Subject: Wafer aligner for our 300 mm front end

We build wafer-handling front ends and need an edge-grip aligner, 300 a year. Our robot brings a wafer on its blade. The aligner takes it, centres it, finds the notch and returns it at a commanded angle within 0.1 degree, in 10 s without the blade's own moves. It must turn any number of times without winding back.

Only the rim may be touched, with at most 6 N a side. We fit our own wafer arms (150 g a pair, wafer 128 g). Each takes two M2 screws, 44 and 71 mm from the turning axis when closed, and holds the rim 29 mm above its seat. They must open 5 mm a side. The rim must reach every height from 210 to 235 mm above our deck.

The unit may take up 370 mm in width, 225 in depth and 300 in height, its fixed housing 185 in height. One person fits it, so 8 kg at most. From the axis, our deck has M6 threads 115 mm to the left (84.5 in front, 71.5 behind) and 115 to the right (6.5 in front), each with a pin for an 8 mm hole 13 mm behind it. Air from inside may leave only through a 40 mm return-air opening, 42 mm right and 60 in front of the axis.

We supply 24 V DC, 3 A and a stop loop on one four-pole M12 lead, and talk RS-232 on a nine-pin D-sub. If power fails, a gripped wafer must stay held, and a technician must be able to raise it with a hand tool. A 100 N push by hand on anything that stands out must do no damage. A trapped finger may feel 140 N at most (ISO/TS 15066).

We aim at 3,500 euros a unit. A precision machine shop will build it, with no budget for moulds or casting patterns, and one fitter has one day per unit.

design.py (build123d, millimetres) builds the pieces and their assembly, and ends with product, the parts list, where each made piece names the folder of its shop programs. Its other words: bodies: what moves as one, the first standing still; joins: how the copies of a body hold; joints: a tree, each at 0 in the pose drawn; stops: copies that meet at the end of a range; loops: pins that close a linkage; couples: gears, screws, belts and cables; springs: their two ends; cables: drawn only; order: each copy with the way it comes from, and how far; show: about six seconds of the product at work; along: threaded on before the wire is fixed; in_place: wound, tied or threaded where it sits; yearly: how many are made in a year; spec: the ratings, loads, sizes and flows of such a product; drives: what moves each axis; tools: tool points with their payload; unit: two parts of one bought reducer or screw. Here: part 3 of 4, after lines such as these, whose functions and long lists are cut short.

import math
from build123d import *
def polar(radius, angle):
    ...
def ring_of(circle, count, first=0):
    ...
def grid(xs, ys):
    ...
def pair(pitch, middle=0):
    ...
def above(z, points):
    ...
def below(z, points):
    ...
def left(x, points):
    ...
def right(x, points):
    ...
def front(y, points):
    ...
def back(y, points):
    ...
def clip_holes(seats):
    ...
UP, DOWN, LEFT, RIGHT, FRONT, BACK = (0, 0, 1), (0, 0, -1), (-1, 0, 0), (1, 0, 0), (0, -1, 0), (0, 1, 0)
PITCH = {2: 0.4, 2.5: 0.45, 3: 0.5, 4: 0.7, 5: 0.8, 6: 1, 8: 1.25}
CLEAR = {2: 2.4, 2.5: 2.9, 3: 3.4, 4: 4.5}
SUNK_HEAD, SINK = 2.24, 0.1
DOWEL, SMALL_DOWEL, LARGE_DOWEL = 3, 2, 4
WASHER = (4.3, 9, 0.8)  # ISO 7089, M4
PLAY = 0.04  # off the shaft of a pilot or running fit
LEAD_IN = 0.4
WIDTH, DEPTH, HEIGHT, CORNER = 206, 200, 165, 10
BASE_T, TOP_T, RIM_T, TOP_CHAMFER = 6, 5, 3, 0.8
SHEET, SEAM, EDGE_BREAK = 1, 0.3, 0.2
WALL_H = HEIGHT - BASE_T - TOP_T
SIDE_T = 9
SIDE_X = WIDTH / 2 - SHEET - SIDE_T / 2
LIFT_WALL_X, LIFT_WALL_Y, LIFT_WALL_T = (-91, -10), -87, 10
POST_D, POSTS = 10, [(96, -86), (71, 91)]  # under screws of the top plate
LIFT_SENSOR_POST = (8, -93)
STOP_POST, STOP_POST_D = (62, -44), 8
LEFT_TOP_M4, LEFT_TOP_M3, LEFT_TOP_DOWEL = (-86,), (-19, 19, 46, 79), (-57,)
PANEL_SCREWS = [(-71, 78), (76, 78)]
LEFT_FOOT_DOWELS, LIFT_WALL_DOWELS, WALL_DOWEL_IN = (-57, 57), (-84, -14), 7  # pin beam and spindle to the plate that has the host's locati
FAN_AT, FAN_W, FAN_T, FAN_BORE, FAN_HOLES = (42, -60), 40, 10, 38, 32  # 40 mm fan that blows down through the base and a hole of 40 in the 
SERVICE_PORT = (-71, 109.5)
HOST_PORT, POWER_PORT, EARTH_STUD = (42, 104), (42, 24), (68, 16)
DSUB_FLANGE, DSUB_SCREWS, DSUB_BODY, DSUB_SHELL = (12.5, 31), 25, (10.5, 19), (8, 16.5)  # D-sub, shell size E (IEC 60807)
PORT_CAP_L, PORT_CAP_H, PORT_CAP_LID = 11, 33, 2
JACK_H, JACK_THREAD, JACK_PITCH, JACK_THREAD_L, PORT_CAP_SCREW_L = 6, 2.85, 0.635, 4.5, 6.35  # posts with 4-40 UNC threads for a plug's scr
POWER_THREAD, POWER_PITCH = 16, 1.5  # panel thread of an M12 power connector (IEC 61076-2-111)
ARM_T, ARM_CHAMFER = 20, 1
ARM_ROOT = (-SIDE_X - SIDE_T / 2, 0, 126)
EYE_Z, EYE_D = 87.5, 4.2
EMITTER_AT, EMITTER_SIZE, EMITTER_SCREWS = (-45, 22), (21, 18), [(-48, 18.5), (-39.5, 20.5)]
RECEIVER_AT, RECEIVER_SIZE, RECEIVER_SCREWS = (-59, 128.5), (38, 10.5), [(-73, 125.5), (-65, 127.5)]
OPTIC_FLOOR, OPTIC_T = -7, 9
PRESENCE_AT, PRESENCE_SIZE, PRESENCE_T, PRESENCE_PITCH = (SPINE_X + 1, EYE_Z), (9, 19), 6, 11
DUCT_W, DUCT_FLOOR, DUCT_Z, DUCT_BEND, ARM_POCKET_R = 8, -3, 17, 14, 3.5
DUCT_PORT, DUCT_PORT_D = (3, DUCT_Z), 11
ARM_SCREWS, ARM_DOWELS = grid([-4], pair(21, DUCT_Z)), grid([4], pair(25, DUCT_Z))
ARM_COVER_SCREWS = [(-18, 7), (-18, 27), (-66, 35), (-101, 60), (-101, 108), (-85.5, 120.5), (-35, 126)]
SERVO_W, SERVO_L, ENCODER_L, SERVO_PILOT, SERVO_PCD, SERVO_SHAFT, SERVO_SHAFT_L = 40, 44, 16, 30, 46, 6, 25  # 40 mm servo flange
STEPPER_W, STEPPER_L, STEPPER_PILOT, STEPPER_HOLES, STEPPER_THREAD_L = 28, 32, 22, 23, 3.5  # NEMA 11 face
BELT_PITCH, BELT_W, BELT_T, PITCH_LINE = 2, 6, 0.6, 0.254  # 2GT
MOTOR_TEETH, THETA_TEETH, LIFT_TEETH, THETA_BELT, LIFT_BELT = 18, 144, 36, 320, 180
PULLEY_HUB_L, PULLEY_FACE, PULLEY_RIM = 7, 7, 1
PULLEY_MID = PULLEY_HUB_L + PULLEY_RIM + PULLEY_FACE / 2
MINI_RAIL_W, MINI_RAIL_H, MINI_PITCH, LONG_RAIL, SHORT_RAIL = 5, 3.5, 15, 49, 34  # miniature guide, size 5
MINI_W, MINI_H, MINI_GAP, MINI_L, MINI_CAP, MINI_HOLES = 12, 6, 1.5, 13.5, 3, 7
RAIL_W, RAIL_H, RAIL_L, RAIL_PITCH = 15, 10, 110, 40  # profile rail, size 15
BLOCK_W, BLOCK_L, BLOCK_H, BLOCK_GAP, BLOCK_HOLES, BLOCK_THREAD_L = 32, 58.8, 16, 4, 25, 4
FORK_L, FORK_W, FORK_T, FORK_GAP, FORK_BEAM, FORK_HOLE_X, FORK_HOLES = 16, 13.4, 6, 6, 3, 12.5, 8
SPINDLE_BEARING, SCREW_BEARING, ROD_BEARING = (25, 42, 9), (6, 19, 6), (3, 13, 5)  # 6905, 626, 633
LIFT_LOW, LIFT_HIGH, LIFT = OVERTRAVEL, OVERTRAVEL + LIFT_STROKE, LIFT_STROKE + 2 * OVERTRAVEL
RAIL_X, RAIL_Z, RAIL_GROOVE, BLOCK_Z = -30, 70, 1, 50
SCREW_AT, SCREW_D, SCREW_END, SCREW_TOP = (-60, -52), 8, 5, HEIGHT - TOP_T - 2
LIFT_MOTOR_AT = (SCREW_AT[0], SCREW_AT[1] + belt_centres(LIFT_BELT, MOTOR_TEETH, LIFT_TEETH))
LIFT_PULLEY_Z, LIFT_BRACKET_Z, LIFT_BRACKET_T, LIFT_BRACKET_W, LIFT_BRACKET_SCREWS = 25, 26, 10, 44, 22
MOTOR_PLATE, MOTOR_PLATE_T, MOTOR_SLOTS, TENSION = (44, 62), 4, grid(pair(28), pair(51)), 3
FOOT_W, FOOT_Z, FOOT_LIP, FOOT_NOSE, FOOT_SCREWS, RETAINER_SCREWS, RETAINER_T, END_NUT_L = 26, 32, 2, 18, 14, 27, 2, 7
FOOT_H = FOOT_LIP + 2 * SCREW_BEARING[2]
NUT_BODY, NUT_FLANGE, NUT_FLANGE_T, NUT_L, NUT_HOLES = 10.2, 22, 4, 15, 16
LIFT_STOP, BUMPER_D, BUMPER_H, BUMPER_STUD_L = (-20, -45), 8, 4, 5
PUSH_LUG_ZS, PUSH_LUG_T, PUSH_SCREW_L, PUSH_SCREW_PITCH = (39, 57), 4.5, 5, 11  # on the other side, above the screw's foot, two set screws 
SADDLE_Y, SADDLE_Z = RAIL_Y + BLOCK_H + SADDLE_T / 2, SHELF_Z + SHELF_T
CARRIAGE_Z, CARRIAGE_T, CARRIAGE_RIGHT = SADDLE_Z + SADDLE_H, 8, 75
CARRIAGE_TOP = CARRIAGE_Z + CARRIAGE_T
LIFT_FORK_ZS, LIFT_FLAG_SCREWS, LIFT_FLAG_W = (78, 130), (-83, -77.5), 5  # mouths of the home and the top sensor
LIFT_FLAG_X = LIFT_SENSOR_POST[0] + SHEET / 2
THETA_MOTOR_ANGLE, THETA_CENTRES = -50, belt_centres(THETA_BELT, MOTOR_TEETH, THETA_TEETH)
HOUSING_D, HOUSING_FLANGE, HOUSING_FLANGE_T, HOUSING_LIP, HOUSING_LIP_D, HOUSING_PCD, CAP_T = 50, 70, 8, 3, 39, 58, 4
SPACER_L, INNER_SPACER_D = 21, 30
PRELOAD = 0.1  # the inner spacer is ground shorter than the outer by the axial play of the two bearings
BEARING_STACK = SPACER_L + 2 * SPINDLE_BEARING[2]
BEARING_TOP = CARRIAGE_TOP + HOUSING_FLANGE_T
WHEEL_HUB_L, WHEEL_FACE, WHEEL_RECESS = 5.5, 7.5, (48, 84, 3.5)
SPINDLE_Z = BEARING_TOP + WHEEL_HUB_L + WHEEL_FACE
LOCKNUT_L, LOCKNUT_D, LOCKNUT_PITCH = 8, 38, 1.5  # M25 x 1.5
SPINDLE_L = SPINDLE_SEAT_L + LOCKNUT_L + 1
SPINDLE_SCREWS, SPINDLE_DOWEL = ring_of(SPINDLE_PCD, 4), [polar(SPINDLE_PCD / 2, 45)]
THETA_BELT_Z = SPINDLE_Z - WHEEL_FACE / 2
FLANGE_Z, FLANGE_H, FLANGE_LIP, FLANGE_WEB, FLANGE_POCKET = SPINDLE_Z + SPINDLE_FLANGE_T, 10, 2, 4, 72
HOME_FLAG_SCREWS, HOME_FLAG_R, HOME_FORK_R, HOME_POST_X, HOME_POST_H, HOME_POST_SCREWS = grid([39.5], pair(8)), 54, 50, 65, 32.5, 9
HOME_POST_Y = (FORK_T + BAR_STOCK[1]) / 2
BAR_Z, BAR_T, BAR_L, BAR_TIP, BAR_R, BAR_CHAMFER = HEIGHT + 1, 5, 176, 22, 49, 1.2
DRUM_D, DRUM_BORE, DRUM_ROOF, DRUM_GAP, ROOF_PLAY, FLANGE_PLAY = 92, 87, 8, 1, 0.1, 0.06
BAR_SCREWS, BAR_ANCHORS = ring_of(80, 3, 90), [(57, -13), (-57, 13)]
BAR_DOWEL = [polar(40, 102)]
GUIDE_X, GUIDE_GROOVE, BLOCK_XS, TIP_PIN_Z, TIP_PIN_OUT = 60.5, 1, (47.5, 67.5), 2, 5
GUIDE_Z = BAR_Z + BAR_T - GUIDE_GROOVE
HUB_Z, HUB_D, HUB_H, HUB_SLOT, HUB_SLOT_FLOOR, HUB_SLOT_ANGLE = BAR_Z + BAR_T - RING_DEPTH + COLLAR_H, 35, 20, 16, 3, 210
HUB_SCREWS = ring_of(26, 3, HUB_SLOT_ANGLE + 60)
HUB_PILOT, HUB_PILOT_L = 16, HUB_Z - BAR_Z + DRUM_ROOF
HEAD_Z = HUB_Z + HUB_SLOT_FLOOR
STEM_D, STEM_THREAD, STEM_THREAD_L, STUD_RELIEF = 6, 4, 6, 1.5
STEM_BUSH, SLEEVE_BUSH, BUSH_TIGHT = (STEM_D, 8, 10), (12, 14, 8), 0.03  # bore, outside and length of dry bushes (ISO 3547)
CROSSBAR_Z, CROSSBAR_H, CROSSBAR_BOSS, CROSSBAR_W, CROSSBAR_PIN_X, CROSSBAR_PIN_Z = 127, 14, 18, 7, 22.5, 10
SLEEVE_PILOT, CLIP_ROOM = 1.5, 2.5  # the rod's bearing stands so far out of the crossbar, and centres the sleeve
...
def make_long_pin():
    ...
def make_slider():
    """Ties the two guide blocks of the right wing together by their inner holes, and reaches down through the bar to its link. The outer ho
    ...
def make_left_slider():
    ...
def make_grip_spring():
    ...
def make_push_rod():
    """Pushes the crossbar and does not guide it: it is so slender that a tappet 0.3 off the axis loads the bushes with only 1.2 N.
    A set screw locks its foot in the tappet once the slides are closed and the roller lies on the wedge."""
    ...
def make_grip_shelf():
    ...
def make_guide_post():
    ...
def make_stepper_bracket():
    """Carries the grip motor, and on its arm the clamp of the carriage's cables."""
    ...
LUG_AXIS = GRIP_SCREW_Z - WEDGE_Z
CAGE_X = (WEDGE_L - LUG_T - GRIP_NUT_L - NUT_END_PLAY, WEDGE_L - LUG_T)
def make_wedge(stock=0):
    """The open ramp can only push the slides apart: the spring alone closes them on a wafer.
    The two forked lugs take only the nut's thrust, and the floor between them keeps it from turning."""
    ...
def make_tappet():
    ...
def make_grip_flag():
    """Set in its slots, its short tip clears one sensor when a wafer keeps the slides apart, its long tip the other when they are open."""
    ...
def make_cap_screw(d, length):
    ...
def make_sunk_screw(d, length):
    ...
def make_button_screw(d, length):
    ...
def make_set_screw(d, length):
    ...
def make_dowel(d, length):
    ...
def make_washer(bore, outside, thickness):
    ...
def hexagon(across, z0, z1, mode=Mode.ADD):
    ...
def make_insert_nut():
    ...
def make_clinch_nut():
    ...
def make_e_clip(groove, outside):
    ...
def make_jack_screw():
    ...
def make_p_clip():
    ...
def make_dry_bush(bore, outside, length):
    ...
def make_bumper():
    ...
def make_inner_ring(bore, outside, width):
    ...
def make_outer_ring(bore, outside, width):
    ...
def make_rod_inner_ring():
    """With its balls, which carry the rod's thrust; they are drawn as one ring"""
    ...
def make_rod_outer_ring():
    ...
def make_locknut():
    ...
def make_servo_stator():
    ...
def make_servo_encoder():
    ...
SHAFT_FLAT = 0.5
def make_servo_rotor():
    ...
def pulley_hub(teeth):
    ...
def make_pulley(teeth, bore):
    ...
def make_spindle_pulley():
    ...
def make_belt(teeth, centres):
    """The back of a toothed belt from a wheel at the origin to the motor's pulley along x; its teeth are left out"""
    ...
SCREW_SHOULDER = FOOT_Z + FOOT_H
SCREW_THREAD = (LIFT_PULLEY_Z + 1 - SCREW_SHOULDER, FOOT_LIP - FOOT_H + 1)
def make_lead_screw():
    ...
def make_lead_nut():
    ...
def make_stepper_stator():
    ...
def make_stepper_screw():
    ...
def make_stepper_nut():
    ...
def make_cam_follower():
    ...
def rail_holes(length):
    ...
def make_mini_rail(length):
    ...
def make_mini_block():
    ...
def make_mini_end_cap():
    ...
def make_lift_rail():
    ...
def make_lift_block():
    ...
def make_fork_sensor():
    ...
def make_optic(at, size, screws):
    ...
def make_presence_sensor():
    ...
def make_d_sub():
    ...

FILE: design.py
def make_port_cap():
    with BuildPart() as cap:
        plate(window((pair(DSUB_FLANGE[0] - 1), pair(PORT_CAP_H)), 1), PORT_CAP_L - PORT_CAP_LID)
        plate(window((pair(DSUB_FLANGE[0]), pair(PORT_CAP_H)), 1), PORT_CAP_LID, Plane.XY.offset(PORT_CAP_L - PORT_CAP_LID))
        plate(window((pair(DSUB_SHELL[0] + 0.2), pair(DSUB_SHELL[1] + 0.2)), 2.5), 6.5, mode=Mode.SUBTRACT)
        drilled(above(PORT_CAP_L, grid([0], pair(DSUB_SCREWS))), 3.2, PORT_CAP_L)
        drilled(above(PORT_CAP_L, grid([0], pair(DSUB_SCREWS))), 5.8, PORT_CAP_LID)
        drilled(below(0, grid([0], pair(DSUB_SCREWS))), 6.2, JACK_H)
    return cap.part


def make_cable_bush(hole, wall, length):
    bore, body, flange = hole - 2 * wall, hole + 0.3, hole + 3
    return turned([(bore, -length), (body, -length, LEAD_IN), (body, 0), (flange, 0), (flange, 1), (bore, 1)])


def make_fan():
    with BuildPart() as fan:
        with BuildSketch():
            RectangleRounded(FAN_W, FAN_W, 3)
            Circle(FAN_BORE / 2, mode=Mode.SUBTRACT)
        extrude(amount=FAN_T)
        Cylinder(FAN_BORE / 4, FAN_T, align=UPWARD)
        with PolarLocations(FAN_BORE / 4 + 1, 4, start_angle=45):
            Box(FAN_BORE / 2, 2, 1.5, align=UPWARD)
        with PolarLocations(FAN_BORE / 3, 7):
            with Locations((0, 0, FAN_T / 2 + 0.8)):
                Box(FAN_BORE / 4, 8, 0.8, rotation=(40, 0, 0))
        drilled(above(FAN_T, FAN_PLAN), CLEAR[3], FAN_T)
    return fan.part


def make_power_inlet():
    with BuildPart() as inlet:
        hexagon(19, 0, 4)
        Cylinder(POWER_THREAD / 2, SIDE_T, align=DOWNWARD)
        Cylinder(6, 15, align=UPWARD)
        drilled(above(15, [(0, 0)]), 9, 9)
        with Locations(*[(x, y, 6) for x, y in ring_of(5, 4, 45)]):
            Cylinder(0.75, 7, align=UPWARD)
    return inlet.part


def make_socket(kind):
    """A keyed header with its plug in it."""
    with BuildPart() as socket:
        length, width, height = SOCKET_SIZES[kind]
        Box(length, width, 0.7 * height, align=UPWARD)
        Box(length - 1.6, width - 1.6, height, align=UPWARD)
        with Locations((0, width / 2 - 0.8, 0)):
            Box(3, 1.6, 0.9 * height, align=UPWARD)
    return socket.part


def sockets(kind):
    return [board * Pos(x, y, BOARD_T) for board, listed in ((AT_DRIVER, DRIVER_SOCKETS), (AT_CONTROLLER, CONTROLLER_SOCKETS)) for sort, x, y in listed.values() if sort == kind]


def on(frame, places, piece, out=0):
    """Copies of a fastener at the places of a frame, so far out of the face."""
    return [frame * place * Pos(0, 0, out) * piece for place in places]


def port(at):
    return AT_LEFT * Location(Plane((-SIDE_T / 2, *at), x_dir=(0, -1, 0), z_dir=(-1, 0, 0)))


if __name__ == "__main__":
    here, washer = Location(), make_washer(*WASHER)
    cap_m2x5, cap_m3x12, cap_m3x16, cap_m4x10, cap_m4x16 = (make_cap_screw(*size) for size in ((2, 5), (3, 12), (3, 16), (4, 10), (4, 16)))
    sunk_m2x6, sunk_m3x12, sunk_m4x12, button_m3x6 = make_sunk_screw(2, 6), make_sunk_screw(3, 12), make_sunk_screw(4, 12), make_button_screw(3, 6)
    sunk_m2x8, sunk_m3x8, dowel, long_dowel, e_clip = make_sunk_screw(2, 8), make_sunk_screw(3, 8), make_dowel(DOWEL, 10), make_dowel(DOWEL, 12), make_e_clip(*PIN_CLIP)
    cover, post, link, clamp, fork = make_cover(), make_post(), make_link(), make_cable_clamp(), make_fork_sensor()
    motors = [AT_LIFT_MOTOR, AT_THETA_MOTOR]
    pulleys = [AT_LIFT_MOTOR * Pos(0, 0, AT_LIFT_MOTOR.position.Z - LIFT_PULLEY_Z), AT_THETA_MOTOR * Pos(0, 0, THETA_BELT_Z - PULLEY_MID - CARRIAGE_TOP)]
    screw_frame = Pos(*SCREW_AT, SCREW_SHOULDER) * Rot(0, 0, 180)
    screw_pulley = screw_frame * Pos(0, 0, LIFT_PULLEY_Z - SCREW_SHOULDER) * Rot(180, 0, 0)
    grubs = [(place, d) for place, d in zip([*pulleys, screw_pulley], (SERVO_SHAFT, SERVO_SHAFT, SCREW_END))]
    spindle_bearings = [Pos(0, 0, BEARING_TOP - BEARING_STACK), Pos(0, 0, BEARING_TOP - SPINDLE_BEARING[2])]
    inner_rings = [spindle_bearings[0] * Pos(0, 0, PRELOAD), spindle_bearings[1]]
    screw_bearings = [AT_FOOT * Pos(0, 0, FOOT_LIP + k * SCREW_BEARING[2]) for k in (0, 1)]
    wing_blocks = [Pos(side * x, 0, GUIDE_Z) for side in (1, -1) for x in BLOCK_XS]
    blocks = [*wing_blocks, ON_SHELF * Pos(WEDGE_BLOCK_X, 0, -GUIDE_GROOVE), AT_TAPPET_GUIDE * Pos(TAPPET_BLOCK_Z, 0, 0)]
    forks = [AT_LIFT_FORKS[0], AT_HOME_FORK, *(ON_SHELF * place for place in AT_GRIP_FORKS), AT_LIFT_FORKS[1]]
    ports, port_screws = [port(SERVICE_PORT), port(HOST_PORT)], grid([0], pair(DSUB_SCREWS))

    at_stop_post = Pos(*STOP_POST, HEIGHT - TOP_T - STOP_POST_L)
    at_sliders = [Pos(side * SLIDER_PIN[0], SLIDER_Y, SLIDER_PIN[1]) for side in (1, -1)]
    p_clips = [frame * seat for frame, seats in ((here, BASE_CLIPS), (AT_LEFT, LEFT_CLIPS), (AT_LIFT_WALL, LIFT_WALL_CLIPS), (AT_SHELF, SHELF_CLIPS), (AT_CARRIAGE, CARRIAGE_CLIPS), (here, FAN_CLIPS)) for seat in seats]
    at_wedge, at_guide_post, at_bracket = ON_SHELF * Pos(0, 0, WEDGE_Z), ON_SHELF * Pos(TAPPET_GUIDE_X, GUIDE_POST_Y, 0), ON_SHELF * Pos(BRACKET_X, 0, 0)
    short_pins = back(SLIDER_Y + LINK_T / 2, grid((SLIDER_PIN[0], -SLIDER_PIN[0]), [SLIDER_PIN[1]]))
    long_pins = back(LINK_Y + LINK_T, grid((CROSSBAR_PIN_X, -CROSSBAR_PIN_X), [CROSSBAR_Z + CROSSBAR_PIN_Z]))
    clips = [Location(Plane(pin.position - Vector(0, grip + CLIP_T, 0), x_dir=(0, 0, 1), z_dir=(0, 1, 0))) for pins, grip in ((short_pins, SHORT_GRIP), (long_pins, LONG_GRIP)) for pin in pins]
    panel_nuts = below(WALL_H - SHEET, PANEL_SCREWS) + above(SHEET, PANEL_SCREWS)
    assembly = Compound(children=[
        here * make_base_plate(),  # Base plate-1
        AT_TOP * make_top_plate(),  # Top plate-1
        AT_LEFT * make_left_wall(),  # Left wall-1
        AT_RIGHT * make_right_wall(),  # Right wall-1
        AT_LIFT_WALL * make_lift_wall(),  # Lift wall-1
        *[Pos(*at, BASE_T) * post for at in POSTS],  # Post
        Pos(*LIFT_SENSOR_POST, BASE_T) * make_lift_sensor_post(),  # Lift sensor post-1
        at_stop_post * make_stop_post(),  # Stop post-1
        *[place * cover for place in AT_COVERS],  # Cover
        *on(here, BASE_M4, sunk_m4x12, -SINK),  # Base screw M4
        *on(here, BASE_M3, sunk_m3x12, -SINK),  # Base screw M3
        *on(AT_TOP, TOP_M4, sunk_m4x12, -SINK),  # Top screw M4
        *on(AT_TOP, TOP_M3, make_sunk_screw(3, 10), -SINK),  # Top screw M3
        *on(AT_TOP, PANEL_TOP_M3, sunk_m3x8, -SINK),  # Panel top screw
        *on(here, PANEL_BASE_M3, make_sunk_screw(3, 10), -SINK),  # Panel base screw
        *on(AT_LEFT, above(WALL_H, grid([0], LEFT_TOP_DOWEL)), dowel, -WALL_DOWEL_IN),  # Top dowel
        *on(AT_LEFT, LEFT_DOWEL_HOLES, long_dowel, -WALL_DOWEL_IN),  # Wall dowel
        *on(AT_LIFT_WALL, LIFT_WALL_DOWEL_HOLES, long_dowel, -WALL_DOWEL_IN),  # Wall dowel
        *on(AT_COVERS[0], COVER_HOLES, button_m3x6),  # Cover screw
        *on(AT_COVERS[1], COVER_HOLES, button_m3x6),  # Cover screw
        *on(here, ports, make_d_sub()),  # Serial port
        *on(here, ports[:1], make_port_cap(), SHEET),  # Port cap
        *on(ports[0], above(SHEET + PORT_CAP_L - PORT_CAP_LID, port_screws), make_button_screw(JACK_THREAD, PORT_CAP_SCREW_L)),  # Port cap screw
        *[screw for place in ports for screw in on(place, above(SHEET, port_screws), make_jack_screw())],  # Port jack screw
        port(POWER_PORT) * make_power_inlet(),  # Power inlet-1
        port(EARTH_STUD) * make_washer(WASHER[0], 8, WASHER[2]),  # Earth washer-1
        port(EARTH_STUD) * Pos(0, 0, WASHER[2]) * make_cap_screw(4, 8),  # Earth screw-1
        AT_FAN * make_fan(),  # Fan-1
        *on(AT_FAN, above(FAN_T, FAN_PLAN), make_cap_screw(3, 14)),  # Fan screw
        AT_ARM * make_sensor_arm(),  # Sensor arm-1
        AT_ARM * Pos(0, ARM_T / 2, 0) * make_arm_cover(),  # Arm cover-1
        AT_ARM * Pos(EMITTER_AT[0], OPTIC_FLOOR, EMITTER_AT[1]) * make_optic(EMITTER_AT, EMITTER_SIZE, EMITTER_SCREWS),  # Beam emitter-1
        AT_ARM * Pos(RECEIVER_AT[0], OPTIC_FLOOR, RECEIVER_AT[1]) * make_optic(RECEIVER_AT, RECEIVER_SIZE, RECEIVER_SCREWS),  # Line sensor-1
        AT_ARM * Pos(PRESENCE_AT[0], DUCT_FLOOR, PRESENCE_AT[1]) * make_presence_sensor(),  # Presence sensor-1
        *on(AT_ARM, front(-ARM_T / 2, EMITTER_SCREWS + RECEIVER_SCREWS), sunk_m2x6, -SINK),  # Optic screw
        *on(AT_ARM, back(DUCT_FLOOR + PRESENCE_T, grid([PRESENCE_AT[0]], pair(PRESENCE_PITCH, EYE_Z))), make_cap_screw(2, 10)),  # Presence sensor screw
        *on(AT_ARM, back(ARM_T / 2, ARM_COVER_SCREWS), cap_m2x5),  # Arm cover screw
        *on(AT_ARM, right(0, ARM_DOWELS), long_dowel, -6),  # Arm dowel
        *on(AT_LEFT, ARM_WALL_HOLES, cap_m4x16),  # Arm screw
        *on(AT_LEFT, [DUCT_WALL_HOLE], make_cable_bush(DUCT_PORT_D, 1, SIDE_T)),  # Cable bush
        AT_PANEL * make_board_panel(),  # Board panel-1
        *on(AT_PANEL, front(0, [PANEL_PORT]), make_cable_bush(PANEL_PORT_D, 2, 4)),  # Panel bush
        *on(AT_DECK, panel_nuts, make_clinch_nut()),  # Clinch nut
        *on(AT_PANEL, back(0, STANDOFF_PLAN), make_washer(3, CLINCH_D, STANDOFF_L)),  # Standoff
        AT_DRIVER * make_driver_board(),  # Driver board-1
        AT_CONTROLLER * make_controller_board(),  # Controller board-1
        *on(AT_PANEL, back(STANDOFF_L + BOARD_T, STANDOFF_PLAN), button_m3x6),  # Board screw
        *on(here, sockets("VH4"), make_socket("VH4")),  # Power socket
        *on(here, sockets("XH4"), make_socket("XH4")),  # Motor socket
        *on(here, sockets("XH6"), make_socket("XH6")),  # Encoder socket
        *on(here, sockets("XH3"), make_socket("XH3")),  # Signal socket
        *on(here, sockets("PH3"), make_socket("PH3")),  # Serial socket
        *on(here, sockets("IDC20"), make_socket("IDC20")),  # Ribbon socket
        Pos(CABLE_ARM_X, CLAMP_Y, FIXED_CLAMP_Z) * make_cable_arm(),  # Cable arm-1
        *on(AT_PANEL, back(SHEET, CABLE_ARM_HOLES), button_m3x6),  # Cable arm screw
        *[place * clamp for place in AT_CLAMPS],  # Cable clamp
        *[screw for place in AT_CLAMPS for screw in on(place, above(CLAMP_H, grid([0], pair(CLAMP_SCREWS))), cap_m3x12)],  # Clamp screw
        *on(here, p_clips, make_p_clip()),  # Cable clip
        *on(here, clip_holes(p_clips), button_m3x6, 2 * CLIP_WALL),  # Cable clip screw
        AT_LIFT_GUIDE * Pos(RAIL_Z, 0, 0) * make_lift_rail(),  # Lift rail-1
        AT_LIFT_GUIDE * Pos(BLOCK_Z, 0, 0) * make_lift_block(),  # Lift block-1
        *on(AT_LIFT_WALL, RAIL_HOLES, cap_m4x16),  # Lift rail screw
        AT_FOOT * make_screw_foot(),  # Screw foot-1
        *on(AT_LIFT_WALL, FOOT_HOLES, cap_m4x16),  # Foot screw
        *on(here, screw_bearings, make_inner_ring(*SCREW_BEARING)),  # Screw bearing inner ring
        *on(here, screw_bearings, make_outer_ring(*SCREW_BEARING)),  # Screw bearing outer ring
        AT_FOOT * Pos(0, 0, FOOT_H) * make_bearing_retainer(),  # Bearing retainer-1
        *on(AT_FOOT, above(FOOT_H + RETAINER_T, RETAINER_HOLES), make_cap_screw(3, 8)),  # Retainer screw
        screw_frame * make_lead_screw(),  # Lead screw-1
        AT_FOOT * Pos(0, 0, FOOT_LIP) * Rot(180, 0, 0) * make_insert_nut(),  # Screw end nut-1
        Pos(*SCREW_AT, CARRIAGE_Z) * make_lead_nut(),  # Lead nut-1
        *on(AT_CARRIAGE, above(CARRIAGE_T, NUT_PLAN), cap_m3x12),  # Lead nut screw
        screw_pulley * make_pulley(LIFT_TEETH, SCREW_END),  # Screw pulley-1
        Pos(*SCREW_AT, LIFT_PULLEY_Z - PULLEY_MID) * Rot(0, 0, 90) * make_belt(LIFT_TEETH, LIFT_MOTOR_AT[1] - SCREW_AT[1]),  # Lift belt-1
        *on(here, above(BASE_T, [LIFT_STOP]) + below(at_stop_post.position.Z, [STOP_POST]), make_bumper()),  # Lift bumper
        AT_LIFT_BRACKET * make_lift_motor_bracket(),  # Lift motor bracket-1
        AT_THETA_MOTOR * make_motor_plate(),  # Motor plate-1
        *on(here, motors, make_servo_stator()),  # Servo stator
        *on(here, motors, make_servo_encoder()),  # Servo encoder
        *on(here, motors, make_servo_rotor()),  # Servo rotor
        *on(here, pulleys, make_pulley(MOTOR_TEETH, SERVO_SHAFT)),  # Motor pulley
        *[on(place, right(d / 2 - SHAFT_FLAT + 4, [(0, PULLEY_HUB_L / 2)]), make_set_screw(3, 4))[0] for place, d in grubs],  # Pulley set screw
        *on(AT_LIFT_BRACKET, below(0, SERVO_HOLES), cap_m4x16),  # Lift servo screw
        *on(AT_THETA_MOTOR, above(MOTOR_PLATE_T, SERVO_HOLES), cap_m4x10),  # Theta servo screw
        *on(AT_THETA_MOTOR, above(MOTOR_PLATE_T, MOTOR_SLOTS), washer),  # Tension washer
        *on(AT_LEFT, left(-SIDE_T / 2, LIFT_SLOTS), washer),  # Tension washer
        *on(AT_THETA_MOTOR, above(MOTOR_PLATE_T, MOTOR_SLOTS), make_cap_screw(4, 12), WASHER[2]),  # Theta tension screw
        *on(AT_LEFT, left(-SIDE_T / 2, LIFT_SLOTS), make_button_screw(4, 16), WASHER[2]),  # Lift tension screw
        AT_SADDLE * make_saddle(),  # Saddle-1
        *on(AT_SADDLE, SADDLE_BLOCK_HOLES, cap_m3x16),  # Saddle screw
        *on(AT_SADDLE, PUSH_HOLES, make_set_screw(3, PUSH_SCREW_L)),  # Saddle set screw
        *on(AT_SADDLE, SADDLE_DOWEL_HOLES, dowel, -5),  # Saddle dowel
        AT_CARRIAGE * make_carriage_plate(),  # Carriage plate-1
        *on(AT_CARRIAGE, above(CARRIAGE_T, SADDLE_PLAN), cap_m4x16),  # Carriage screw
        AT_CARRIAGE * Pos(LIFT_FLAG_X - SHEET, 0, 0) * make_lift_flag(),  # Lift flag-1
        *on(AT_CARRIAGE, left(LIFT_FLAG_X - SHEET, grid(LIFT_FLAG_SCREWS, [CARRIAGE_T / 2])), cap_m2x5),  # Lift flag screw
        Pos(HOME_POST_X, HOME_POST_Y, CARRIAGE_TOP) * make_home_sensor_post(),  # Home sensor post-1
        *on(AT_CARRIAGE, below(0, HOME_POST_PLAN), cap_m3x16),  # Home post screw
        *[place * fork for place in forks],  # Fork sensor
        *[screw for place in forks for screw in on(place, above(FORK_T, FORK_PLAN), cap_m3x12)],  # Sensor screw
        Pos(0, 0, CARRIAGE_TOP) * make_bearing_housing(),  # Bearing housing-1
        *on(here, inner_rings, make_inner_ring(*SPINDLE_BEARING)),  # Spindle bearing inner ring
        *on(here, spindle_bearings, make_outer_ring(*SPINDLE_BEARING)),  # Spindle bearing outer ring
        spindle_bearings[1] * Pos(0, 0, -SPACER_L) * make_outer_spacer(),  # Outer spacer-1
        inner_rings[0] * Pos(0, 0, SPINDLE_BEARING[2]) * make_inner_spacer(),  # Inner spacer-1
        Pos(0, 0, BEARING_TOP) * make_bearing_cap(),  # Bearing cap-1
        *on(here, above(BEARING_TOP + CAP_T, HOUSING_HOLES), make_sunk_screw(4, 20), -SINK),  # Housing screw
        Pos(0, 0, SPINDLE_Z) * make_spindle(),  # Spindle-1
        Pos(0, 0, SPINDLE_Z + BUSH_SEAT_Z) * make_dry_bush(*SLEEVE_BUSH),  # Sleeve bush-1
        Pos(0, 0, SPINDLE_Z) * make_spindle_pulley(),  # Spindle pulley-1
        inner_rings[0] * Pos(0, 0, -LOCKNUT_L) * make_locknut(),  # Locknut-1
        Pos(0, 0, THETA_BELT_Z) * Rot(0, 0, THETA_MOTOR_ANGLE) * make_belt(THETA_TEETH, THETA_CENTRES),  # Theta belt-1
        AT_FLANGE * make_rotor_flange(),  # Rotor flange-1
        *on(AT_FLANGE, above(FLANGE_WEB, SPINDLE_SCREWS), cap_m3x16),  # Flange screw
        *on(AT_FLANGE, above(0, SPINDLE_DOWEL), make_dowel(DOWEL, 8), -4),  # Flange dowel
        AT_FLANGE * Pos(0, 0, -SHEET) * make_home_flag(),  # Home flag-1
        *on(AT_FLANGE, below(-SHEET, HOME_FLAG_SCREWS), cap_m2x5),  # Home flag screw
        AT_BAR * make_drum(),  # Drum-1
        AT_BAR * make_drum_roof(),  # Drum roof-1
        *on(AT_BAR, DRUM_HOLES, sunk_m3x8, -SINK),  # Drum screw
        AT_BAR * make_diamond_bar(),  # Diamond bar-1
        *on(AT_BAR, below(-DRUM_ROOF, BAR_SCREWS), cap_m3x12),  # Bar screw
        *on(AT_BAR, above(0, BAR_DOWEL), make_dowel(DOWEL, 8), -4),  # Bar dowel
        *on(AT_BAR, right(BAR_L / 2, [(0, TIP_PIN_Z)]) + left(-BAR_L / 2, [(0, TIP_PIN_Z)]), make_dowel(SMALL_DOWEL, 10), TIP_PIN_OUT - 10),  # Tip pin
        *on(here, [Pos(side * GUIDE_X, 0, GUIDE_Z) for side in (1, -1)], make_mini_rail(LONG_RAIL)),  # Wing rail
        *on(here, [ON_SHELF * Pos(WEDGE_RAIL_X, 0, -GUIDE_GROOVE), AT_TAPPET_GUIDE * Pos(TAPPET_RAIL_Z, 0, 0)], make_mini_rail(SHORT_RAIL)),  # Short rail
        *on(here, blocks, make_mini_block()),  # Guide block
        *on(here, [block * Pos(x, 0, 0) for block in blocks for x in pair(MINI_L + MINI_CAP)], make_mini_end_cap()),  # Guide end cap
        *on(AT_BAR, BAR_M2, sunk_m2x6, -SINK),  # Wing rail screw
        Pos(0, 0, HUB_Z) * make_hub(),  # Hub-1
        *on(AT_BAR, below(-DRUM_ROOF, HUB_SCREWS), cap_m3x16),  # Hub screw
        Pos(0, 0, HUB_Z - HUB_PILOT_L) * make_dry_bush(*STEM_BUSH),  # Stem bush-1
        Pos(0, 0, HEAD_Z) * make_stem(),  # Stem-1
        Pos(0, 0, CROSSBAR_Z + CROSSBAR_H) * make_grip_spring(),  # Grip spring-1
        Pos(0, 0, CROSSBAR_Z) * make_crossbar(),  # Crossbar-1
        Pos(0, 0, ROD_Z + ROD_L) * make_rod_inner_ring(),  # Rod bearing inner ring-1
        Pos(0, 0, ROD_Z + ROD_L) * make_rod_outer_ring(),  # Rod bearing outer ring-1
        *[Pos(pin.position) * Rot(90, 0, 0) * Rot(0, 0, angle) * link for pin, angle in zip(long_pins, (LINK_ANGLE, 180 - LINK_ANGLE))],  # Link
        at_sliders[0] * make_slider(),  # Slider-1
        at_sliders[1] * make_left_slider(),  # Left slider-1
        *[screw for place, side in zip(at_sliders, (1, -1)) for screw in on(place, above(PAD_TOP, [(side * x, y) for x, y in PAD_SCREWS]), make_sunk_screw(2, 3), -SINK)],  # Slider screw
        *on(here, short_pins, make_short_pin()),  # Short pin
        *on(here, long_pins, make_long_pin()),  # Long pin
        *on(here, clips, e_clip),  # Pin clip
        Pos(0, 0, ROD_Z) * make_push_rod(),  # Push rod-1
        *[Pos(0, 0, ROD_Z + z) * e_clip for z in (ROD_L - CLIP_T, ROD_L + ROD_BEARING[2])],  # Rod clip
        Pos(0, 0, CROSSBAR_Z) * make_guide_sleeve(),  # Guide sleeve-1
        *on(Pos(0, 0, CROSSBAR_Z), SLEEVE_HOLES, sunk_m2x8, -SINK),  # Sleeve screw
        *on(ON_SHELF, front((PLAY - ROD_D) / 2, [(0, ROD_SCREW_Z)]), make_set_screw(ROD_SCREW, ROD_SCREW_L), ROD_SCREW_L),  # Rod set screw
        AT_SHELF * make_grip_shelf(),  # Grip shelf-1
        *on(AT_SHELF, below(0, SADDLE_PLAN), sunk_m4x12, -SINK),  # Shelf screw
        *on(AT_SHELF, SHELF_M3, sunk_m3x12, -SINK),  # Upright screw
        *on(AT_SHELF, SHELF_M2, sunk_m2x8, -SINK),  # Wedge rail screw
        *on(AT_SHELF, above(0, [WEDGE_STOP]), make_dowel(LARGE_DOWEL, 16)),  # Wedge stop pin
        at_guide_post * make_guide_post(),  # Guide post-1
        *on(at_guide_post, POST_DOWEL_HOLES, dowel, -5),  # Post dowel
        *on(at_guide_post, GUIDE_POST_M2, make_sunk_screw(2, 10), -SINK),  # Tappet rail screw
        ON_SHELF * make_tappet(),  # Tappet-1
        *on(ON_SHELF, TAPPET_M2, make_cap_screw(2, 6), -TAPPET_SPOT),  # Tappet screw
        *on(ON_SHELF, front(CHEEK_Y, [(0, ROLLER_Z)]), make_cam_follower()),  # Cam follower
        ON_SHELF * Pos(0, TAPPET_NOSE, 0) * make_grip_flag(),  # Grip flag-1
        *on(ON_SHELF, front(TAPPET_NOSE - SHEET, GRIP_FLAG_SCREWS), cap_m2x5),  # Grip flag screw
        at_wedge * make_wedge(),  # Wedge-1
        *on(at_wedge, WEDGE_M2, make_cap_screw(2, 6)),  # Wedge screw
        at_bracket * make_stepper_bracket(),  # Stepper bracket-1
        *on(at_bracket, BRACKET_DOWEL_HOLES, dowel, -5),  # Bracket dowel
        AT_STEPPER * make_stepper_stator(),  # Stepper stator-1
        AT_STEPPER * make_stepper_screw(),  # Stepper screw-1
        *on(at_wedge, right(CAGE_X[0], [(0, LUG_AXIS)]), make_stepper_nut()),  # Stepper nut

        *on(AT_STEPPER, above(BRACKET_T, STEPPER_PLAN), make_cap_screw(2.5, 10)),  # Stepper face screw
    ])


def made(name, material="aluminium 6061-T6", finish="anodised aluminium", **more):
    return {name: {"folder": name.lower().replace(" ", "_"), "material": material, "finish": finish, **more}}


def bought(name, what, finish="stainless steel", **more):
    return {name: {"bought": what, "finish": finish, **more}}


def thread(male, d, start, end, pitch=None):
    return {"male": male, "d": d, "pitch": pitch or PITCH[d], "from": list(start), "to": list(end)}


def threads_at(places, d, depth):
    return [thread(False, d, place.position, (place * Pos(0, 0, -depth)).position) for place in places]


def copies(name, first, last=None):
    """copies("Pin", 3) gives Pin-1 to Pin-3, copies("Pin", 2, 3) gives Pin-2 and Pin-3."""
    return [f"{name}-{k}" for k in (range(first, last + 1) if last else range(1, first + 1))]


def one(*names):
    return [name if name[-1].isdigit() and "-" in name[-3:] else f"{name}-1" for name in names]


def guide_blocks(first, last):
    return copies("Guide block", first, last) + copies("Guide end cap", 2 * first - 1, 2 * last)


def bearing(name, k):
    return [f"{name} bearing inner ring-{k}", f"{name} bearing outer ring-{k}"]


def put(names, way=None, travel=25):
    return {"put": one(names) if isinstance(names, str) and names[0] != "@" else [names] if isinstance(names, str) else names, **({"from": list(way), "travel": travel} if way else {})}


SERVO = "brushless servo motor 24 V 30 W, 0.095 Nm at 3000 rpm, 1.8 A, 40 mm flange, with 2000-line encoder"
STEPPER = "stepper motor NEMA 11, 24 V drive, 0.67 A, 0.05 Nm, with lead screw Tr5x1 and square bronze nut"
LEAD_SCREW = "lead screw Tr8x1.5 x 149 with machined end, key socket and bronze flange nut"
MINI_GUIDE = "miniature linear guide size 5, stainless, tapped rail, long sealed blocks"
LIFT_GUIDE = "linear guide size 15, tapped rail 110 long, one long block"
STEEL, SHEET_STEEL = "stainless steel 303", "stainless steel 304"
FASTENERS = {
    "ISO10642 M2x3": ["Slider screw"], "ISO10642 M2x6": ["Optic screw", "Wing rail screw"], "ISO10642 M2x8": ["Wedge rail screw", "Sleeve screw"], "ISO10642 M2x10": ["Tappet rail screw"],
    "ISO10642 M3x8": ["Drum screw", "Panel top screw"], "ISO10642 M3x10": ["Top screw M3", "Panel base screw"], "ISO10642 M3x12": ["Base screw M3", "Upright screw"],
    "ISO10642 M4x12": ["Base screw M4", "Top screw M4", "Shelf screw"], "ISO10642 M4x20": ["Housing screw"],
    "ISO7380 M3x6": ["Cover screw", "Board screw", "Cable arm screw", "Cable clip screw"], "ISO7380 M4x16": ["Lift tension screw"],
    "ISO4762 M2x5": ["Arm cover screw", "Lift flag screw", "Home flag screw", "Grip flag screw"],
    "ISO4762 M2x6": ["Wedge screw", "Tappet screw"], "ISO4762 M2x10": ["Presence sensor screw"], "ISO4762 M2.5x10": ["Stepper face screw"],
    "ISO4762 M3x8": ["Retainer screw"], "ISO4762 M3x12": ["Clamp screw", "Lead nut screw", "Sensor screw", "Bar screw"], "ISO4762 M3x14": ["Fan screw"],
    "ISO4762 M3x16": ["Saddle screw", "Home post screw", "Flange screw", "Hub screw"], "ISO4762 M4x8": ["Earth screw"],
    "ISO4762 M4x10": ["Theta servo screw"], "ISO4762 M4x12": ["Theta tension screw"], "ISO4762 M4x16": ["Arm screw", "Lift servo screw", "Lift rail screw", "Foot screw", "Carriage screw"],
    "ISO4026 M2.5x12": ["Rod set screw"], "ISO4026 M3x4": ["Pulley set screw"], "ISO4026 M3x5": ["Saddle set screw"],
    "ISO7040 M6": ["Screw end nut"], "ISO7089 M4": ["Tension washer"], "DIN6799 2.3": ["Pin clip", "Rod clip"],
    "ISO2338 2x10": ["Tip pin"], "ISO2338 3x8": ["Flange dowel", "Bar dowel"], "ISO2338 3x10": ["Top dowel", "Saddle dowel", "Post dowel", "Bracket dowel"],
    "ISO2338 3x12": ["Arm dowel", "Wall dowel"], "ISO2338 4x16": ["Wedge stop pin"],
    "BEARING 626": ["Screw bearing inner ring", "Screw bearing outer ring"],
}
MILLED = [
    "Base plate", "Top plate", "Left wall", "Right wall", "Lift wall", "Post", "Lift sensor post", "Stop post", "Sensor arm", "Cable arm", "Screw foot", "Motor plate", "Saddle",
    "Carriage plate", "Home sensor post", "Bearing housing", "Bearing cap", "Rotor flange", "Diamond bar", "Grip shelf", "Guide post", "Stepper bracket", "Lift motor bracket", "Tappet",
]
PIECES = [
    *[made(name) for name in MILLED],
    *[made(name, SHEET_STEEL, "stainless steel") for name in ("Cover", "Board panel", "Arm cover", "Bearing retainer", "Lift flag", "Home flag", "Grip flag")],
    *[made(name, "aluminium 7075-T6") for name in ("Slider", "Left slider")],
    made("Link", "phosphor bronze", "bronze"),
    *[made(name, STEEL, "stainless steel") for name in ("Outer spacer", "Inner spacer", "Hub", "Short pin", "Long pin", "Push rod", "Guide sleeve")],
    made("Spindle", STEEL, "stainless steel", threads=[thread(True, SPINDLE_D, (0, 0, -SPINDLE_L), (0, 0, SPINDLE_RELIEF[1]), LOCKNUT_PITCH)]),
    made("Stem", STEEL, "stainless steel", threads=[thread(True, STEM_THREAD, (0, 0, -STEM_L - STUD_RELIEF), (0, 0, -STEM_L - STEM_THREAD_L))]),
    made("Crossbar", threads=[thread(False, STEM_THREAD, (0, 0, CROSSBAR_H), (0, 0, ROD_SEAT + CLIP_ROOM))]),
    *[made(name, finish="#141416 anodised") for name in ("Drum", "Drum roof")],
    made("Wedge", "stainless steel 420", "stainless steel"),
    made("Grip spring", SHEET_STEEL, "stainless steel"),
    made("Cable clamp", "acetal (POM)", "black plastic"),
    made("Driver board", "FR4", "green plastic"),
    made("Controller board", "FR4", "green plastic"),
    *[bought(name, what) for what, names in FASTENERS.items() for name in names],
    *[bought(name, what, material="stainless steel 420") for name, what in (("Clinch nut", "CLINCH M3"), ("Standoff", "STANDOFF M3x6"))],  # hardened, to bite into stainless sheet
    bought("Servo stator", SERVO, "black paint", material="electrical steel M400-50A", grams=250, threads=threads_at(above(0, SERVO_HOLES), 4, 8)),
    bought("Servo encoder", SERVO, "black plastic", material="PBT-GF30", grams=35),
    bought("Servo rotor", SERVO, grams=15),
    bought("Stepper stator", STEPPER, "black paint", material="electrical steel M400-50A", grams=105, threads=threads_at(above(0, STEPPER_PLAN), 2.5, STEPPER_THREAD_L)),
    bought("Stepper screw", STEPPER, grams=10),
    bought("Stepper nut", STEPPER, "bronze", material="phosphor bronze", grams=5),
    bought("Lead screw", LEAD_SCREW, material=STEEL, grams=45, threads=[thread(True, 6, (0, 0, SCREW_THREAD[0]), (0, 0, SCREW_THREAD[1]))]),
    bought("Lead nut", LEAD_SCREW, "bronze", material="phosphor bronze", grams=14, threads=threads_at(above(0, grid([0], pair(NUT_HOLES))), 3, NUT_FLANGE_T)),
    *[bought(name, MINI_GUIDE, material="stainless steel 420", grams=grams, threads=threads_at(below(0, rail_holes(length)), 2, MINI_RAIL_H)) for name, length, grams in (("Wing rail", LONG_RAIL, 6), ("Short rail", SHORT_RAIL, 4))],
    bought("Guide block", MINI_GUIDE, material="stainless steel 420", grams=4, threads=threads_at(above(MINI_H, grid(pair(MINI_HOLES), [0])), 2, MINI_H - MINI_RAIL_H)),
    bought("Guide end cap", MINI_GUIDE, "black plastic", material="acetal (POM)", grams=0.2),
    bought("Lift rail", LIFT_GUIDE, material="stainless steel 420", grams=117, threads=threads_at(below(0, [(k * RAIL_PITCH, 0) for k in (-1, 0, 1)]), 4, RAIL_H - 1.5)),
    bought("Lift block", LIFT_GUIDE, material="stainless steel 420", grams=92, threads=threads_at(above(BLOCK_H, grid(pair(BLOCK_HOLES), pair(BLOCK_HOLES))), 3, BLOCK_THREAD_L)),
    bought("Spindle bearing inner ring", "ball bearing 6905ZZ 25x42x9", material="bearing steel 100Cr6", grams=15),
    bought("Spindle bearing outer ring", "ball bearing 6905ZZ 25x42x9", material="bearing steel 100Cr6", grams=27),
    *[bought(f"Rod bearing {ring} ring", "ball bearing 633ZZ 3x13x5", material="bearing steel 100Cr6", grams=grams) for ring, grams in (("inner", 1.4), ("outer", 1.9))],
    bought("Locknut", "bearing lock nut M25x1.5, self-locking", grams=32, threads=[thread(False, SPINDLE_D, (0, 0, 0), (0, 0, LOCKNUT_L), LOCKNUT_PITCH)]),
    *[
        bought(name, f"timing pulley 2GT, {teeth} teeth, bore {bore}", "aluminium", material="aluminium 6061-T6", grams=grams, threads=threads_at(right(pulley_hub(teeth), [(0, PULLEY_HUB_L / 2)]), 3, pulley_hub(teeth) - bore / 2))
        for name, teeth, bore, grams in (("Motor pulley", MOTOR_TEETH, SERVO_SHAFT, 4), ("Screw pulley", LIFT_TEETH, SCREW_END, 18))
    ],
    bought("Spindle pulley", f"timing pulley 2GT, {THETA_TEETH} teeth, bore {SPINDLE_D}, four M3 holes", "aluminium", material="aluminium 6061-T6", grams=90, threads=threads_at(above(0, SPINDLE_SCREWS), 3, WHEEL_FACE)),
    bought("Theta belt", f"timing belt {THETA_BELT}-2GT-{BELT_W}, polyurethane", "black rubber", material="TPU", grams=2),
    bought("Lift belt", f"timing belt {LIFT_BELT}-2GT-{BELT_W}, polyurethane", "black rubber", material="TPU", grams=1.5),
    bought("Port jack screw", "D-sub jack screw, M3 x 6 to 4-40 UNC", material=STEEL, grams=1, threads=[
        thread(True, 3, (0, 0, 0), (0, 0, -6)), thread(False, JACK_THREAD, (0, 0, JACK_H), (0, 0, JACK_H - JACK_THREAD_L), JACK_PITCH),
    ]),
    bought("Port cap screw", "button head screw 4-40 UNC x 1/4", material=SHEET_STEEL, grams=0.5, threads=[thread(True, JACK_THREAD, (0, 0, 0), (0, 0, -PORT_CAP_SCREW_L), JACK_PITCH)]),
    bought("Lift bumper", "polyurethane bumper 8 x 4, 80 Shore A, on a steel stud M3", "black rubber", material="TPU", grams=0.6, threads=[thread(True, 3, (0, 0, 0), (0, 0, -BUMPER_STUD_L))]),
    bought("Fan", "fan 40 x 40 x 10, 24 V 1.5 W, 12 m3/h, 60 Pa, ball bearings, open-collector stall alarm", "black plastic", material="PBT-GF30", grams=16),
    bought("Earth washer", "toothed lock washer DIN 6798 A 4.3", grams=0.2),
    bought("Cable clip", "P-clip for a cable of 3 mm", "white plastic", material="PA6", grams=0.3),
    *[
        bought(name, "dry bush {}x{}x{}, bronze lined with PTFE".format(*size), "bronze", material="phosphor bronze", grams=grams)
        for name, size, grams in (("Stem bush", STEM_BUSH, 1.7), ("Sleeve bush", SLEEVE_BUSH, 2.6))
    ],
    bought("Cam follower", "needle roller cam follower 6 x 4, stud M3", material="bearing steel 100Cr6", grams=1.2, threads=[thread(True, ROLLER_STUD, (0, 0, 0), (0, 0, -CHEEK_T))]),
    bought("Fork sensor", "slotted photo sensor 5 to 24 V 15 mA, gap 6, with lead", "black plastic", material="PC", grams=3),
    *[
        bought(name, what, "black paint", material="aluminium 6061-T6", grams=6, threads=threads_at(front(0, [(x - at[0], z - at[1]) for x, z in screws]), 2, 5))
        for name, what, at, screws in (("Beam emitter", "LED line emitter with collimating lens, 5 V 40 mA", EMITTER_AT, EMITTER_SCREWS), ("Line sensor", "line light sensor 5 V 20 mA, analogue output", RECEIVER_AT, RECEIVER_SCREWS))
    ],
    bought("Presence sensor", "reflective photo sensor 5 to 24 V 15 mA, side view", "black plastic", material="PC", grams=3),
    bought("Serial port", "D-sub 9 panel socket, RS-232", grams=7),
    bought("Port cap", "D-sub 9 screw-on blanking plug", "#9a9aa2 plastic", material="ABS", grams=5),
    bought("Cable bush", "push-in rubber grommet, hole 11, bore 9", "black rubber", material="rubber EPDM", grams=0.5),
    bought("Panel bush", "push-in rubber grommet, hole 28, bore 24", "black rubber", material="rubber EPDM", grams=1),
    bought("Power inlet", "M12 panel connector, 4 poles, 24 V 12 A: supply and stop loop", grams=20, threads=[thread(True, POWER_THREAD, (0, 0, 0), (0, 0, -SIDE_T), POWER_PITCH)]),
    bought("Power socket", "keyed header and plug JST VH, 4 ways, 10 A", "white plastic", material="PA6", grams=3),
    bought("Motor socket", "keyed header and plug JST XH, 4 ways, 3 A", "white plastic", material="PA6", grams=1),
    bought("Encoder socket", "keyed header and plug JST XH, 6 ways, 3 A", "white plastic", material="PA6", grams=1.5),
    bought("Signal socket", "keyed header and plug JST XH, 3 ways, 3 A", "white plastic", material="PA6", grams=1),
    bought("Serial socket", "keyed header and plug JST PH, 3 ways, 2 A", "white plastic", material="PA6", grams=0.5),
    bought("Ribbon socket", "keyed box header and IDC plug, 20 ways, 1 A", "black plastic", material="PBT-GF30", grams=4),
]

LINK_PLANE = LINK_Y + LINK_T / 2
THETA_MOTOR_AT = list(AT_THETA_MOTOR.position)
THETA_OUT = [*polar(1, THETA_MOTOR_ANGLE), 0]
SOLDERED = {
    "Driver board-1": one("Power socket", "Ribbon socket", "Signal socket") + copies("Motor socket", 3),
    "Controller board-1": ["Ribbon socket-2"] + copies("Encoder socket", 2) + copies("Signal socket", 2, 9) + copies("Serial socket", 2),
}


def lead(body, corners, d):
    """A cable's way on one body: straight runs joined by bends of nearly four diameters' radius."""
    points = [Vector(corner) for corner in corners]
    ways = [(b - a).normalized() for a, b in zip(points, points[1:])]
    through = [(points[0], ways[0])]
    for corner, before, after in zip(points[1:], ways, ways[1:]):
        radius, half = 3.6 * d, math.radians(before.get_angle(after)) / 2
        through.append((corner - before * radius * math.tan(half), before))
        if half > 0.4:
            through.append((corner + (after - before).normalized() * radius * (1 / math.cos(half) - 1), (before + after).normalized()))
        through.append((corner + after * radius * math.tan(half), after))
    return [[body, list(point), list(way)] for point, way in [*through, (points[-1], ways[-1])]]


def plug(name, d):
    """The last two corners of a cable: behind its plug, and on it. Thick leads lie against the rear cover, thin ones under them."""
    board, (kind, x, y) = (AT_DRIVER, DRIVER_SOCKETS[name]) if name in DRIVER_SOCKETS else (AT_CONTROLLER, CONTROLLER_SOCKETS[name])
    end = (board * Pos(x, y, BOARD_T + SOCKET_SIZES[kind][2])).position
    return [(end.X, REAR_Y[d], end.Z), tuple(end)]


def at(frame, *point):
    return tuple((frame * Pos(*point)).position)


def fixed_cable(corners, d=CABLE_D, finish="grey plastic"):
    return {"d": d, "finish": finish, "through": lead("frame", corners, d)}


def side_cable(corners, z, socket, d=THIN_CABLE_D, finish="grey plastic", behind=()):
    """Between the left wall and the panel to the rear, and there by the (x, z) corners to its plug."""
    return fixed_cable([*corners, (SIDE_GAP_X, PANEL_Y - 2, z), *[(x, REAR_Y[d], height) for x, height in ((SIDE_GAP_X, z), *behind)], *plug(socket, d)], d, finish)


def carriage_cable(lane, corners, socket, finish="grey plastic", behind=()):
    """From a motor or sensor under the stepper to the moving clamp, over the U, and from the fixed clamp through the panel to its plug."""
    y, z, (fixed_x, moving_x) = CLAMP_Y + (lane - (LANES - 1) / 2) * LANE_PITCH, PORT_AT[1] + (lane - (LANES - 1) / 2) * LANE_PITCH, LOOP_XS
    moving = lead("carriage", [*corners, (UNDER_XS[lane], y, UNDER_Z), (moving_x, y, UNDER_Z), (moving_x, y, LOOP_Z)], CABLE_D)
    fixed = lead("frame", [(fixed_x, y, LOOP_Z), (fixed_x, y, z), *[(x, REAR_Y[CABLE_D], height) for x, height in ((fixed_x, z), *behind)], *plug(socket, CABLE_D)], CABLE_D)
    return {"d": CABLE_D, "finish": finish, "through": moving + fixed}


def arm_cable(corners, offset, z_rear, socket, behind):
    """From a sensor in the arm along its duct and through the left wall."""
    y, z = DUCT_PORT[0] + offset[0], DUCT_PORT[1] + offset[1]
    inside = [(SIDE_GAP_X + 6, y, ARM_ROOT[2] + z), (SIDE_GAP_X + 6, 25, z_rear)]
    return side_cable([*[at(AT_ARM, *corner) for corner in corners], at(AT_ARM, -14, y, z), *inside], z_rear, socket, finish="black rubber", behind=behind)


def power_core(pin, way):
    """From a pin of the inlet to its way in the power plug."""
    y, z = (centre + off for centre, off in zip((POWER_PORT[0], POWER_PORT[1] + BASE_T), ring_of(5, 4, 45)[pin]))
    (x, rear, middle), (_, top, _) = plug("power", CORE_D)
    lane, height = POWER_PORT[1] + BASE_T + (way - 1.5) * VH_PITCH, middle + (way - 1.5) * VH_PITCH
    corners = [(SIDE_T / 2 - SIDE_X, y, z), (SIDE_GAP_X + 3 + 2 * (y < POWER_PORT[0]), y, z), (SIDE_GAP_X, PANEL_Y - 2, lane), (SIDE_GAP_X, rear, lane), (x, rear, height), (x, top, height)]
    return fixed_cable(corners, CORE_D, "black rubber")


def from_fork(frame, run):
    return [at(frame, FORK_L + more, 0, FORK_T / 2) for more in (0, run)]


def from_port(port_at, x):
    return [at(port(port_at), 0, 0, -SIDE_T), (x, port_at[0], port_at[1] + BASE_T)]


def from_theta_motor(aside, reach, z, lane):
    """Out of the servo's side as far as its lane, and down."""
    x, y, z = at(AT_THETA_MOTOR, aside, reach, z)
    out = y + (UNDER_XS[lane] - x) * math.tan(math.radians(THETA_MOTOR_ANGLE + 90))
    return [(x, y, z), (UNDER_XS[lane], out, z), (UNDER_XS[lane], out, UNDER_Z)]


def from_lift_motor(reach, z):
    return [(LIFT_MOTOR_AT[0] - 12, LIFT_MOTOR_AT[1] + reach + more, z) for more in (0, 7)]


REAR_Y = {CABLE_D: 96.6, THIN_CABLE_D: 93.7, CORE_D: 97.2}
PORT_AT = (PANEL_PORT[0], PANEL_PORT[1] + BASE_T)
LOOP_Z, UNDER_Z, UNDER_XS = FIXED_CLAMP_Z + CLAMP_W / 2 + LOOP_LEG, SADDLE_Z - 0.5, [68.5 + 3.2 * k for k in range(LANES)]
FLOOR_Z, SHELF_LANE_Z, SIDE_LANE_X, TOP_LANE_Y = BASE_T + CLIP_RISE, SADDLE_Z + CLIP_RISE, SIDE_T / 2 - SIDE_X + CLIP_RISE, LIFT_WALL_Y + LIFT_WALL_T / 2 + CLIP_RISE
CLOSED_FORK, OPEN_FORK = (from_fork(ON_SHELF * place, run) for place, run in zip(AT_GRIP_FORKS, (11, 8)))
HOME_FORK = from_fork(AT_HOME_FORK, CARRIAGE_RIGHT + CLIP_RISE - HOME_FORK_R - FORK_L)
LIFT_HOME, LIFT_TOP = (from_fork(place, abs(z - mouth) - FORK_L) for place, mouth, z in zip(AT_LIFT_FORKS, LIFT_FORK_ZS, (FLOOR_Z, TOP_LANE_Z)))
STEPPER_LEAD = [at(AT_STEPPER, 0, STEPPER_W / 2 + more, -24) for more in (0, 6)]
ENCODER_Z = AT_LIFT_MOTOR.position.Z + SERVO_L + ENCODER_L / 2
FAN_LEAD = [
    *[at(AT_FAN, -FAN_W / 2 - more, -11, CLIP_RISE) for more in (0, 5)], *[(x, FAN_LANE_Y, FLOOR_Z) for x in (10, SIDE_GAP_X)], *[(SIDE_GAP_X, -24, z) for z in (FLOOR_Z, FAN_LANE_Z)],
]
RIBBON = [at(board, listed["link"][1], listed["link"][2] + side * SOCKET_SIZES["IDC20"][1] / 2, BOARD_T + 10) for board, listed, side in ((AT_DRIVER, DRIVER_SOCKETS, 1), (AT_CONTROLLER, CONTROLLER_SOCKETS, -1))]

product = {
    "name": "Wafer aligner",
    "yearly": 300,
    "pieces": {name: entry for piece in PIECES for name, entry in piece.items()},
    "bodies": {
        "frame": one("Base plate"),
        "carriage": [
            *one("Lift block", "Saddle", "Carriage plate", "Lead nut", "Lift flag", "Home sensor post", "Bearing housing", "Outer spacer", "Bearing cap", "Theta belt", "Grip shelf", "Guide post", "Stepper bracket", "Stepper stator", "Cable clamp"),
            *one("Motor plate", "Servo stator-2", "Servo encoder-2"), *copies("Theta servo screw", 4), *copies("Theta tension screw", 4), *copies("Tension washer", 4), *copies("Saddle screw", 4), *copies("Saddle dowel", 4),
            *copies("Carriage screw", 2), *copies("Lead nut screw", 2), *copies("Lift flag screw", 2), *copies("Home post screw", 2), *copies("Fork sensor", 2, 4), *copies("Sensor screw", 3, 8),
            *copies("Spindle bearing outer ring", 2), *copies("Housing screw", 4), *copies("Short rail", 2), *copies("Shelf screw", 2), *copies("Upright screw", 4), *copies("Wedge rail screw", 2),
            *one("Wedge stop pin"), *copies("Tappet rail screw", 2), *copies("Stepper face screw", 4), *copies("Clamp screw", 2), *copies("Post dowel", 2),
            *copies("Cable clip", 7, 9), *copies("Cable clip screw", 7, 9), *copies("Saddle set screw", 2), *copies("Bracket dowel", 2),
        ],
        "rotor": [
            *one("Spindle", "Spindle pulley", "Locknut", "Inner spacer", "Rotor flange", "Flange dowel", "Home flag", "Drum", "Drum roof", "Diamond bar", "Bar dowel", "Hub", "Stem bush", "Sleeve bush", "Grip spring"),
            *copies("Spindle bearing inner ring", 2), *copies("Flange screw", 4), *copies("Home flag screw", 2), *copies("Drum screw", 6), *copies("Bar screw", 3), *copies("Tip pin", 2),
            *copies("Wing rail", 2), *copies("Wing rail screw", 6), *copies("Hub screw", 3),
        ],
        "right slide": [*one("Slider", "Short pin", "Pin clip"), *guide_blocks(1, 2), *copies("Slider screw", 2)],
        "left slide": [*one("Left slider", "Short pin-2", "Pin clip-2"), *guide_blocks(3, 4), *copies("Slider screw", 3, 4)],
        "right link": ["Link-1"],
        "left link": ["Link-2"],
        "crossbar": [*one("Crossbar", "Stem", "Rod bearing outer ring", "Guide sleeve"), *copies("Sleeve screw", 2), *copies("Long pin", 2), *copies("Pin clip", 3, 4)],
        "rod": [*one("Push rod", "Rod bearing inner ring", "Rod set screw", "Tappet", "Cam follower", "Grip flag"), *copies("Rod clip", 2), *guide_blocks(6, 6), *copies("Tappet screw", 2), *copies("Grip flag screw", 2)],
        "wedge": [*one("Wedge", "Stepper nut"), *guide_blocks(5, 5), *copies("Wedge screw", 2)],
        "grip screw": one("Stepper screw"),
        "theta motor": one("Servo rotor-2", "Motor pulley-2", "Pulley set screw-2"),
        "lift screw": [*one("Lead screw", "Screw end nut", "Screw pulley", "Pulley set screw-3"), *copies("Screw bearing inner ring", 2)],
        "lift motor": one("Servo rotor", "Motor pulley", "Pulley set screw"),
    },
    # Set screws, the stem, the cam follower and all screws on moving bodies are fitted with threadlocker.
    "joins": [
        *[[name, "Board panel-1", "press"] for name in copies("Clinch nut", 4) + copies("Standoff", len(STANDOFF_PLAN))],
        *[[name, board, "solder"] for board, names in SOLDERED.items() for name in names],
        *[[name, host, "press"] for host, names in {
            "Left wall-1": one("Top dowel", "Cable bush") + copies("Wall dowel", 2), "Lift wall-1": copies("Wall dowel", 3, 4), "Sensor arm-1": copies("Arm dowel", 2), "Board panel-1": one("Panel bush"),
            "Saddle-1": copies("Saddle dowel", 4), "Guide post-1": copies("Post dowel", 2), "Spindle-1": one("Flange dowel", "Sleeve bush"), "Drum roof-1": one("Bar dowel"),
            "Diamond bar-1": copies("Tip pin", 2), "Grip shelf-1": one("Wedge stop pin"), "Stepper bracket-1": copies("Bracket dowel", 2), "Hub-1": one("Stem bush"),
        }.items() for name in names],
    ],
    "joints": [
        {"name": "lift", "type": "slide", "on": "frame", "moves": "carriage", "at": [0, 0, CARRIAGE_TOP], "axis": UP, "range": [0, LIFT]},
        {"name": "theta", "type": "hinge", "on": "carriage", "moves": "rotor", "at": [0, 0, BEARING_TOP], "axis": UP},
        {"name": "grip", "type": "slide", "on": "carriage", "moves": "wedge", "at": [WEDGE_BLOCK_X, 0, SADDLE_Z - GUIDE_GROOVE + MINI_RAIL_H], "axis": LEFT, "range": [0, WEDGE_TRAVEL]},
        {"name": "rod", "type": "slide", "on": "carriage", "moves": "rod", "at": [0, 0, ROD_Z], "axis": UP, "range": [0, ROD_RISE]},
        {"name": "crossbar", "type": "slide", "on": "rotor", "moves": "crossbar", "at": [0, 0, BAR_Z], "axis": UP, "range": [0, ROD_RISE]},
        *[{"name": f"{hand} link", "type": "hinge", "on": "crossbar", "moves": f"{hand} link", "at": [side * CROSSBAR_PIN_X, LINK_PLANE, CROSSBAR_Z + CROSSBAR_PIN_Z], "axis": [0, side, 0], "range": [0, LINK_ANGLE - LINK_OPEN]} for hand, side in (("right", 1), ("left", -1))],
        *[{"name": f"{hand} slide", "type": "slide", "on": "rotor", "moves": f"{hand} slide", "at": [side * GUIDE_X, 0, GUIDE_Z], "axis": [side, 0, 0], "range": [0, GRIP_TRAVEL]} for hand, side in (("right", 1), ("left", -1))],
        {"name": "grip screw", "type": "hinge", "on": "carriage", "moves": "grip screw", "at": list(AT_STEPPER.position), "axis": RIGHT},
        {"name": "theta motor", "type": "hinge", "on": "carriage", "moves": "theta motor", "at": THETA_MOTOR_AT, "axis": UP},
        {"name": "lift screw", "type": "hinge", "on": "frame", "moves": "lift screw", "at": [*SCREW_AT, FOOT_Z + FOOT_H / 2], "axis": DOWN},
        {"name": "lift motor", "type": "hinge", "on": "frame", "moves": "lift motor", "at": list(AT_LIFT_MOTOR.position), "axis": DOWN},
    ],
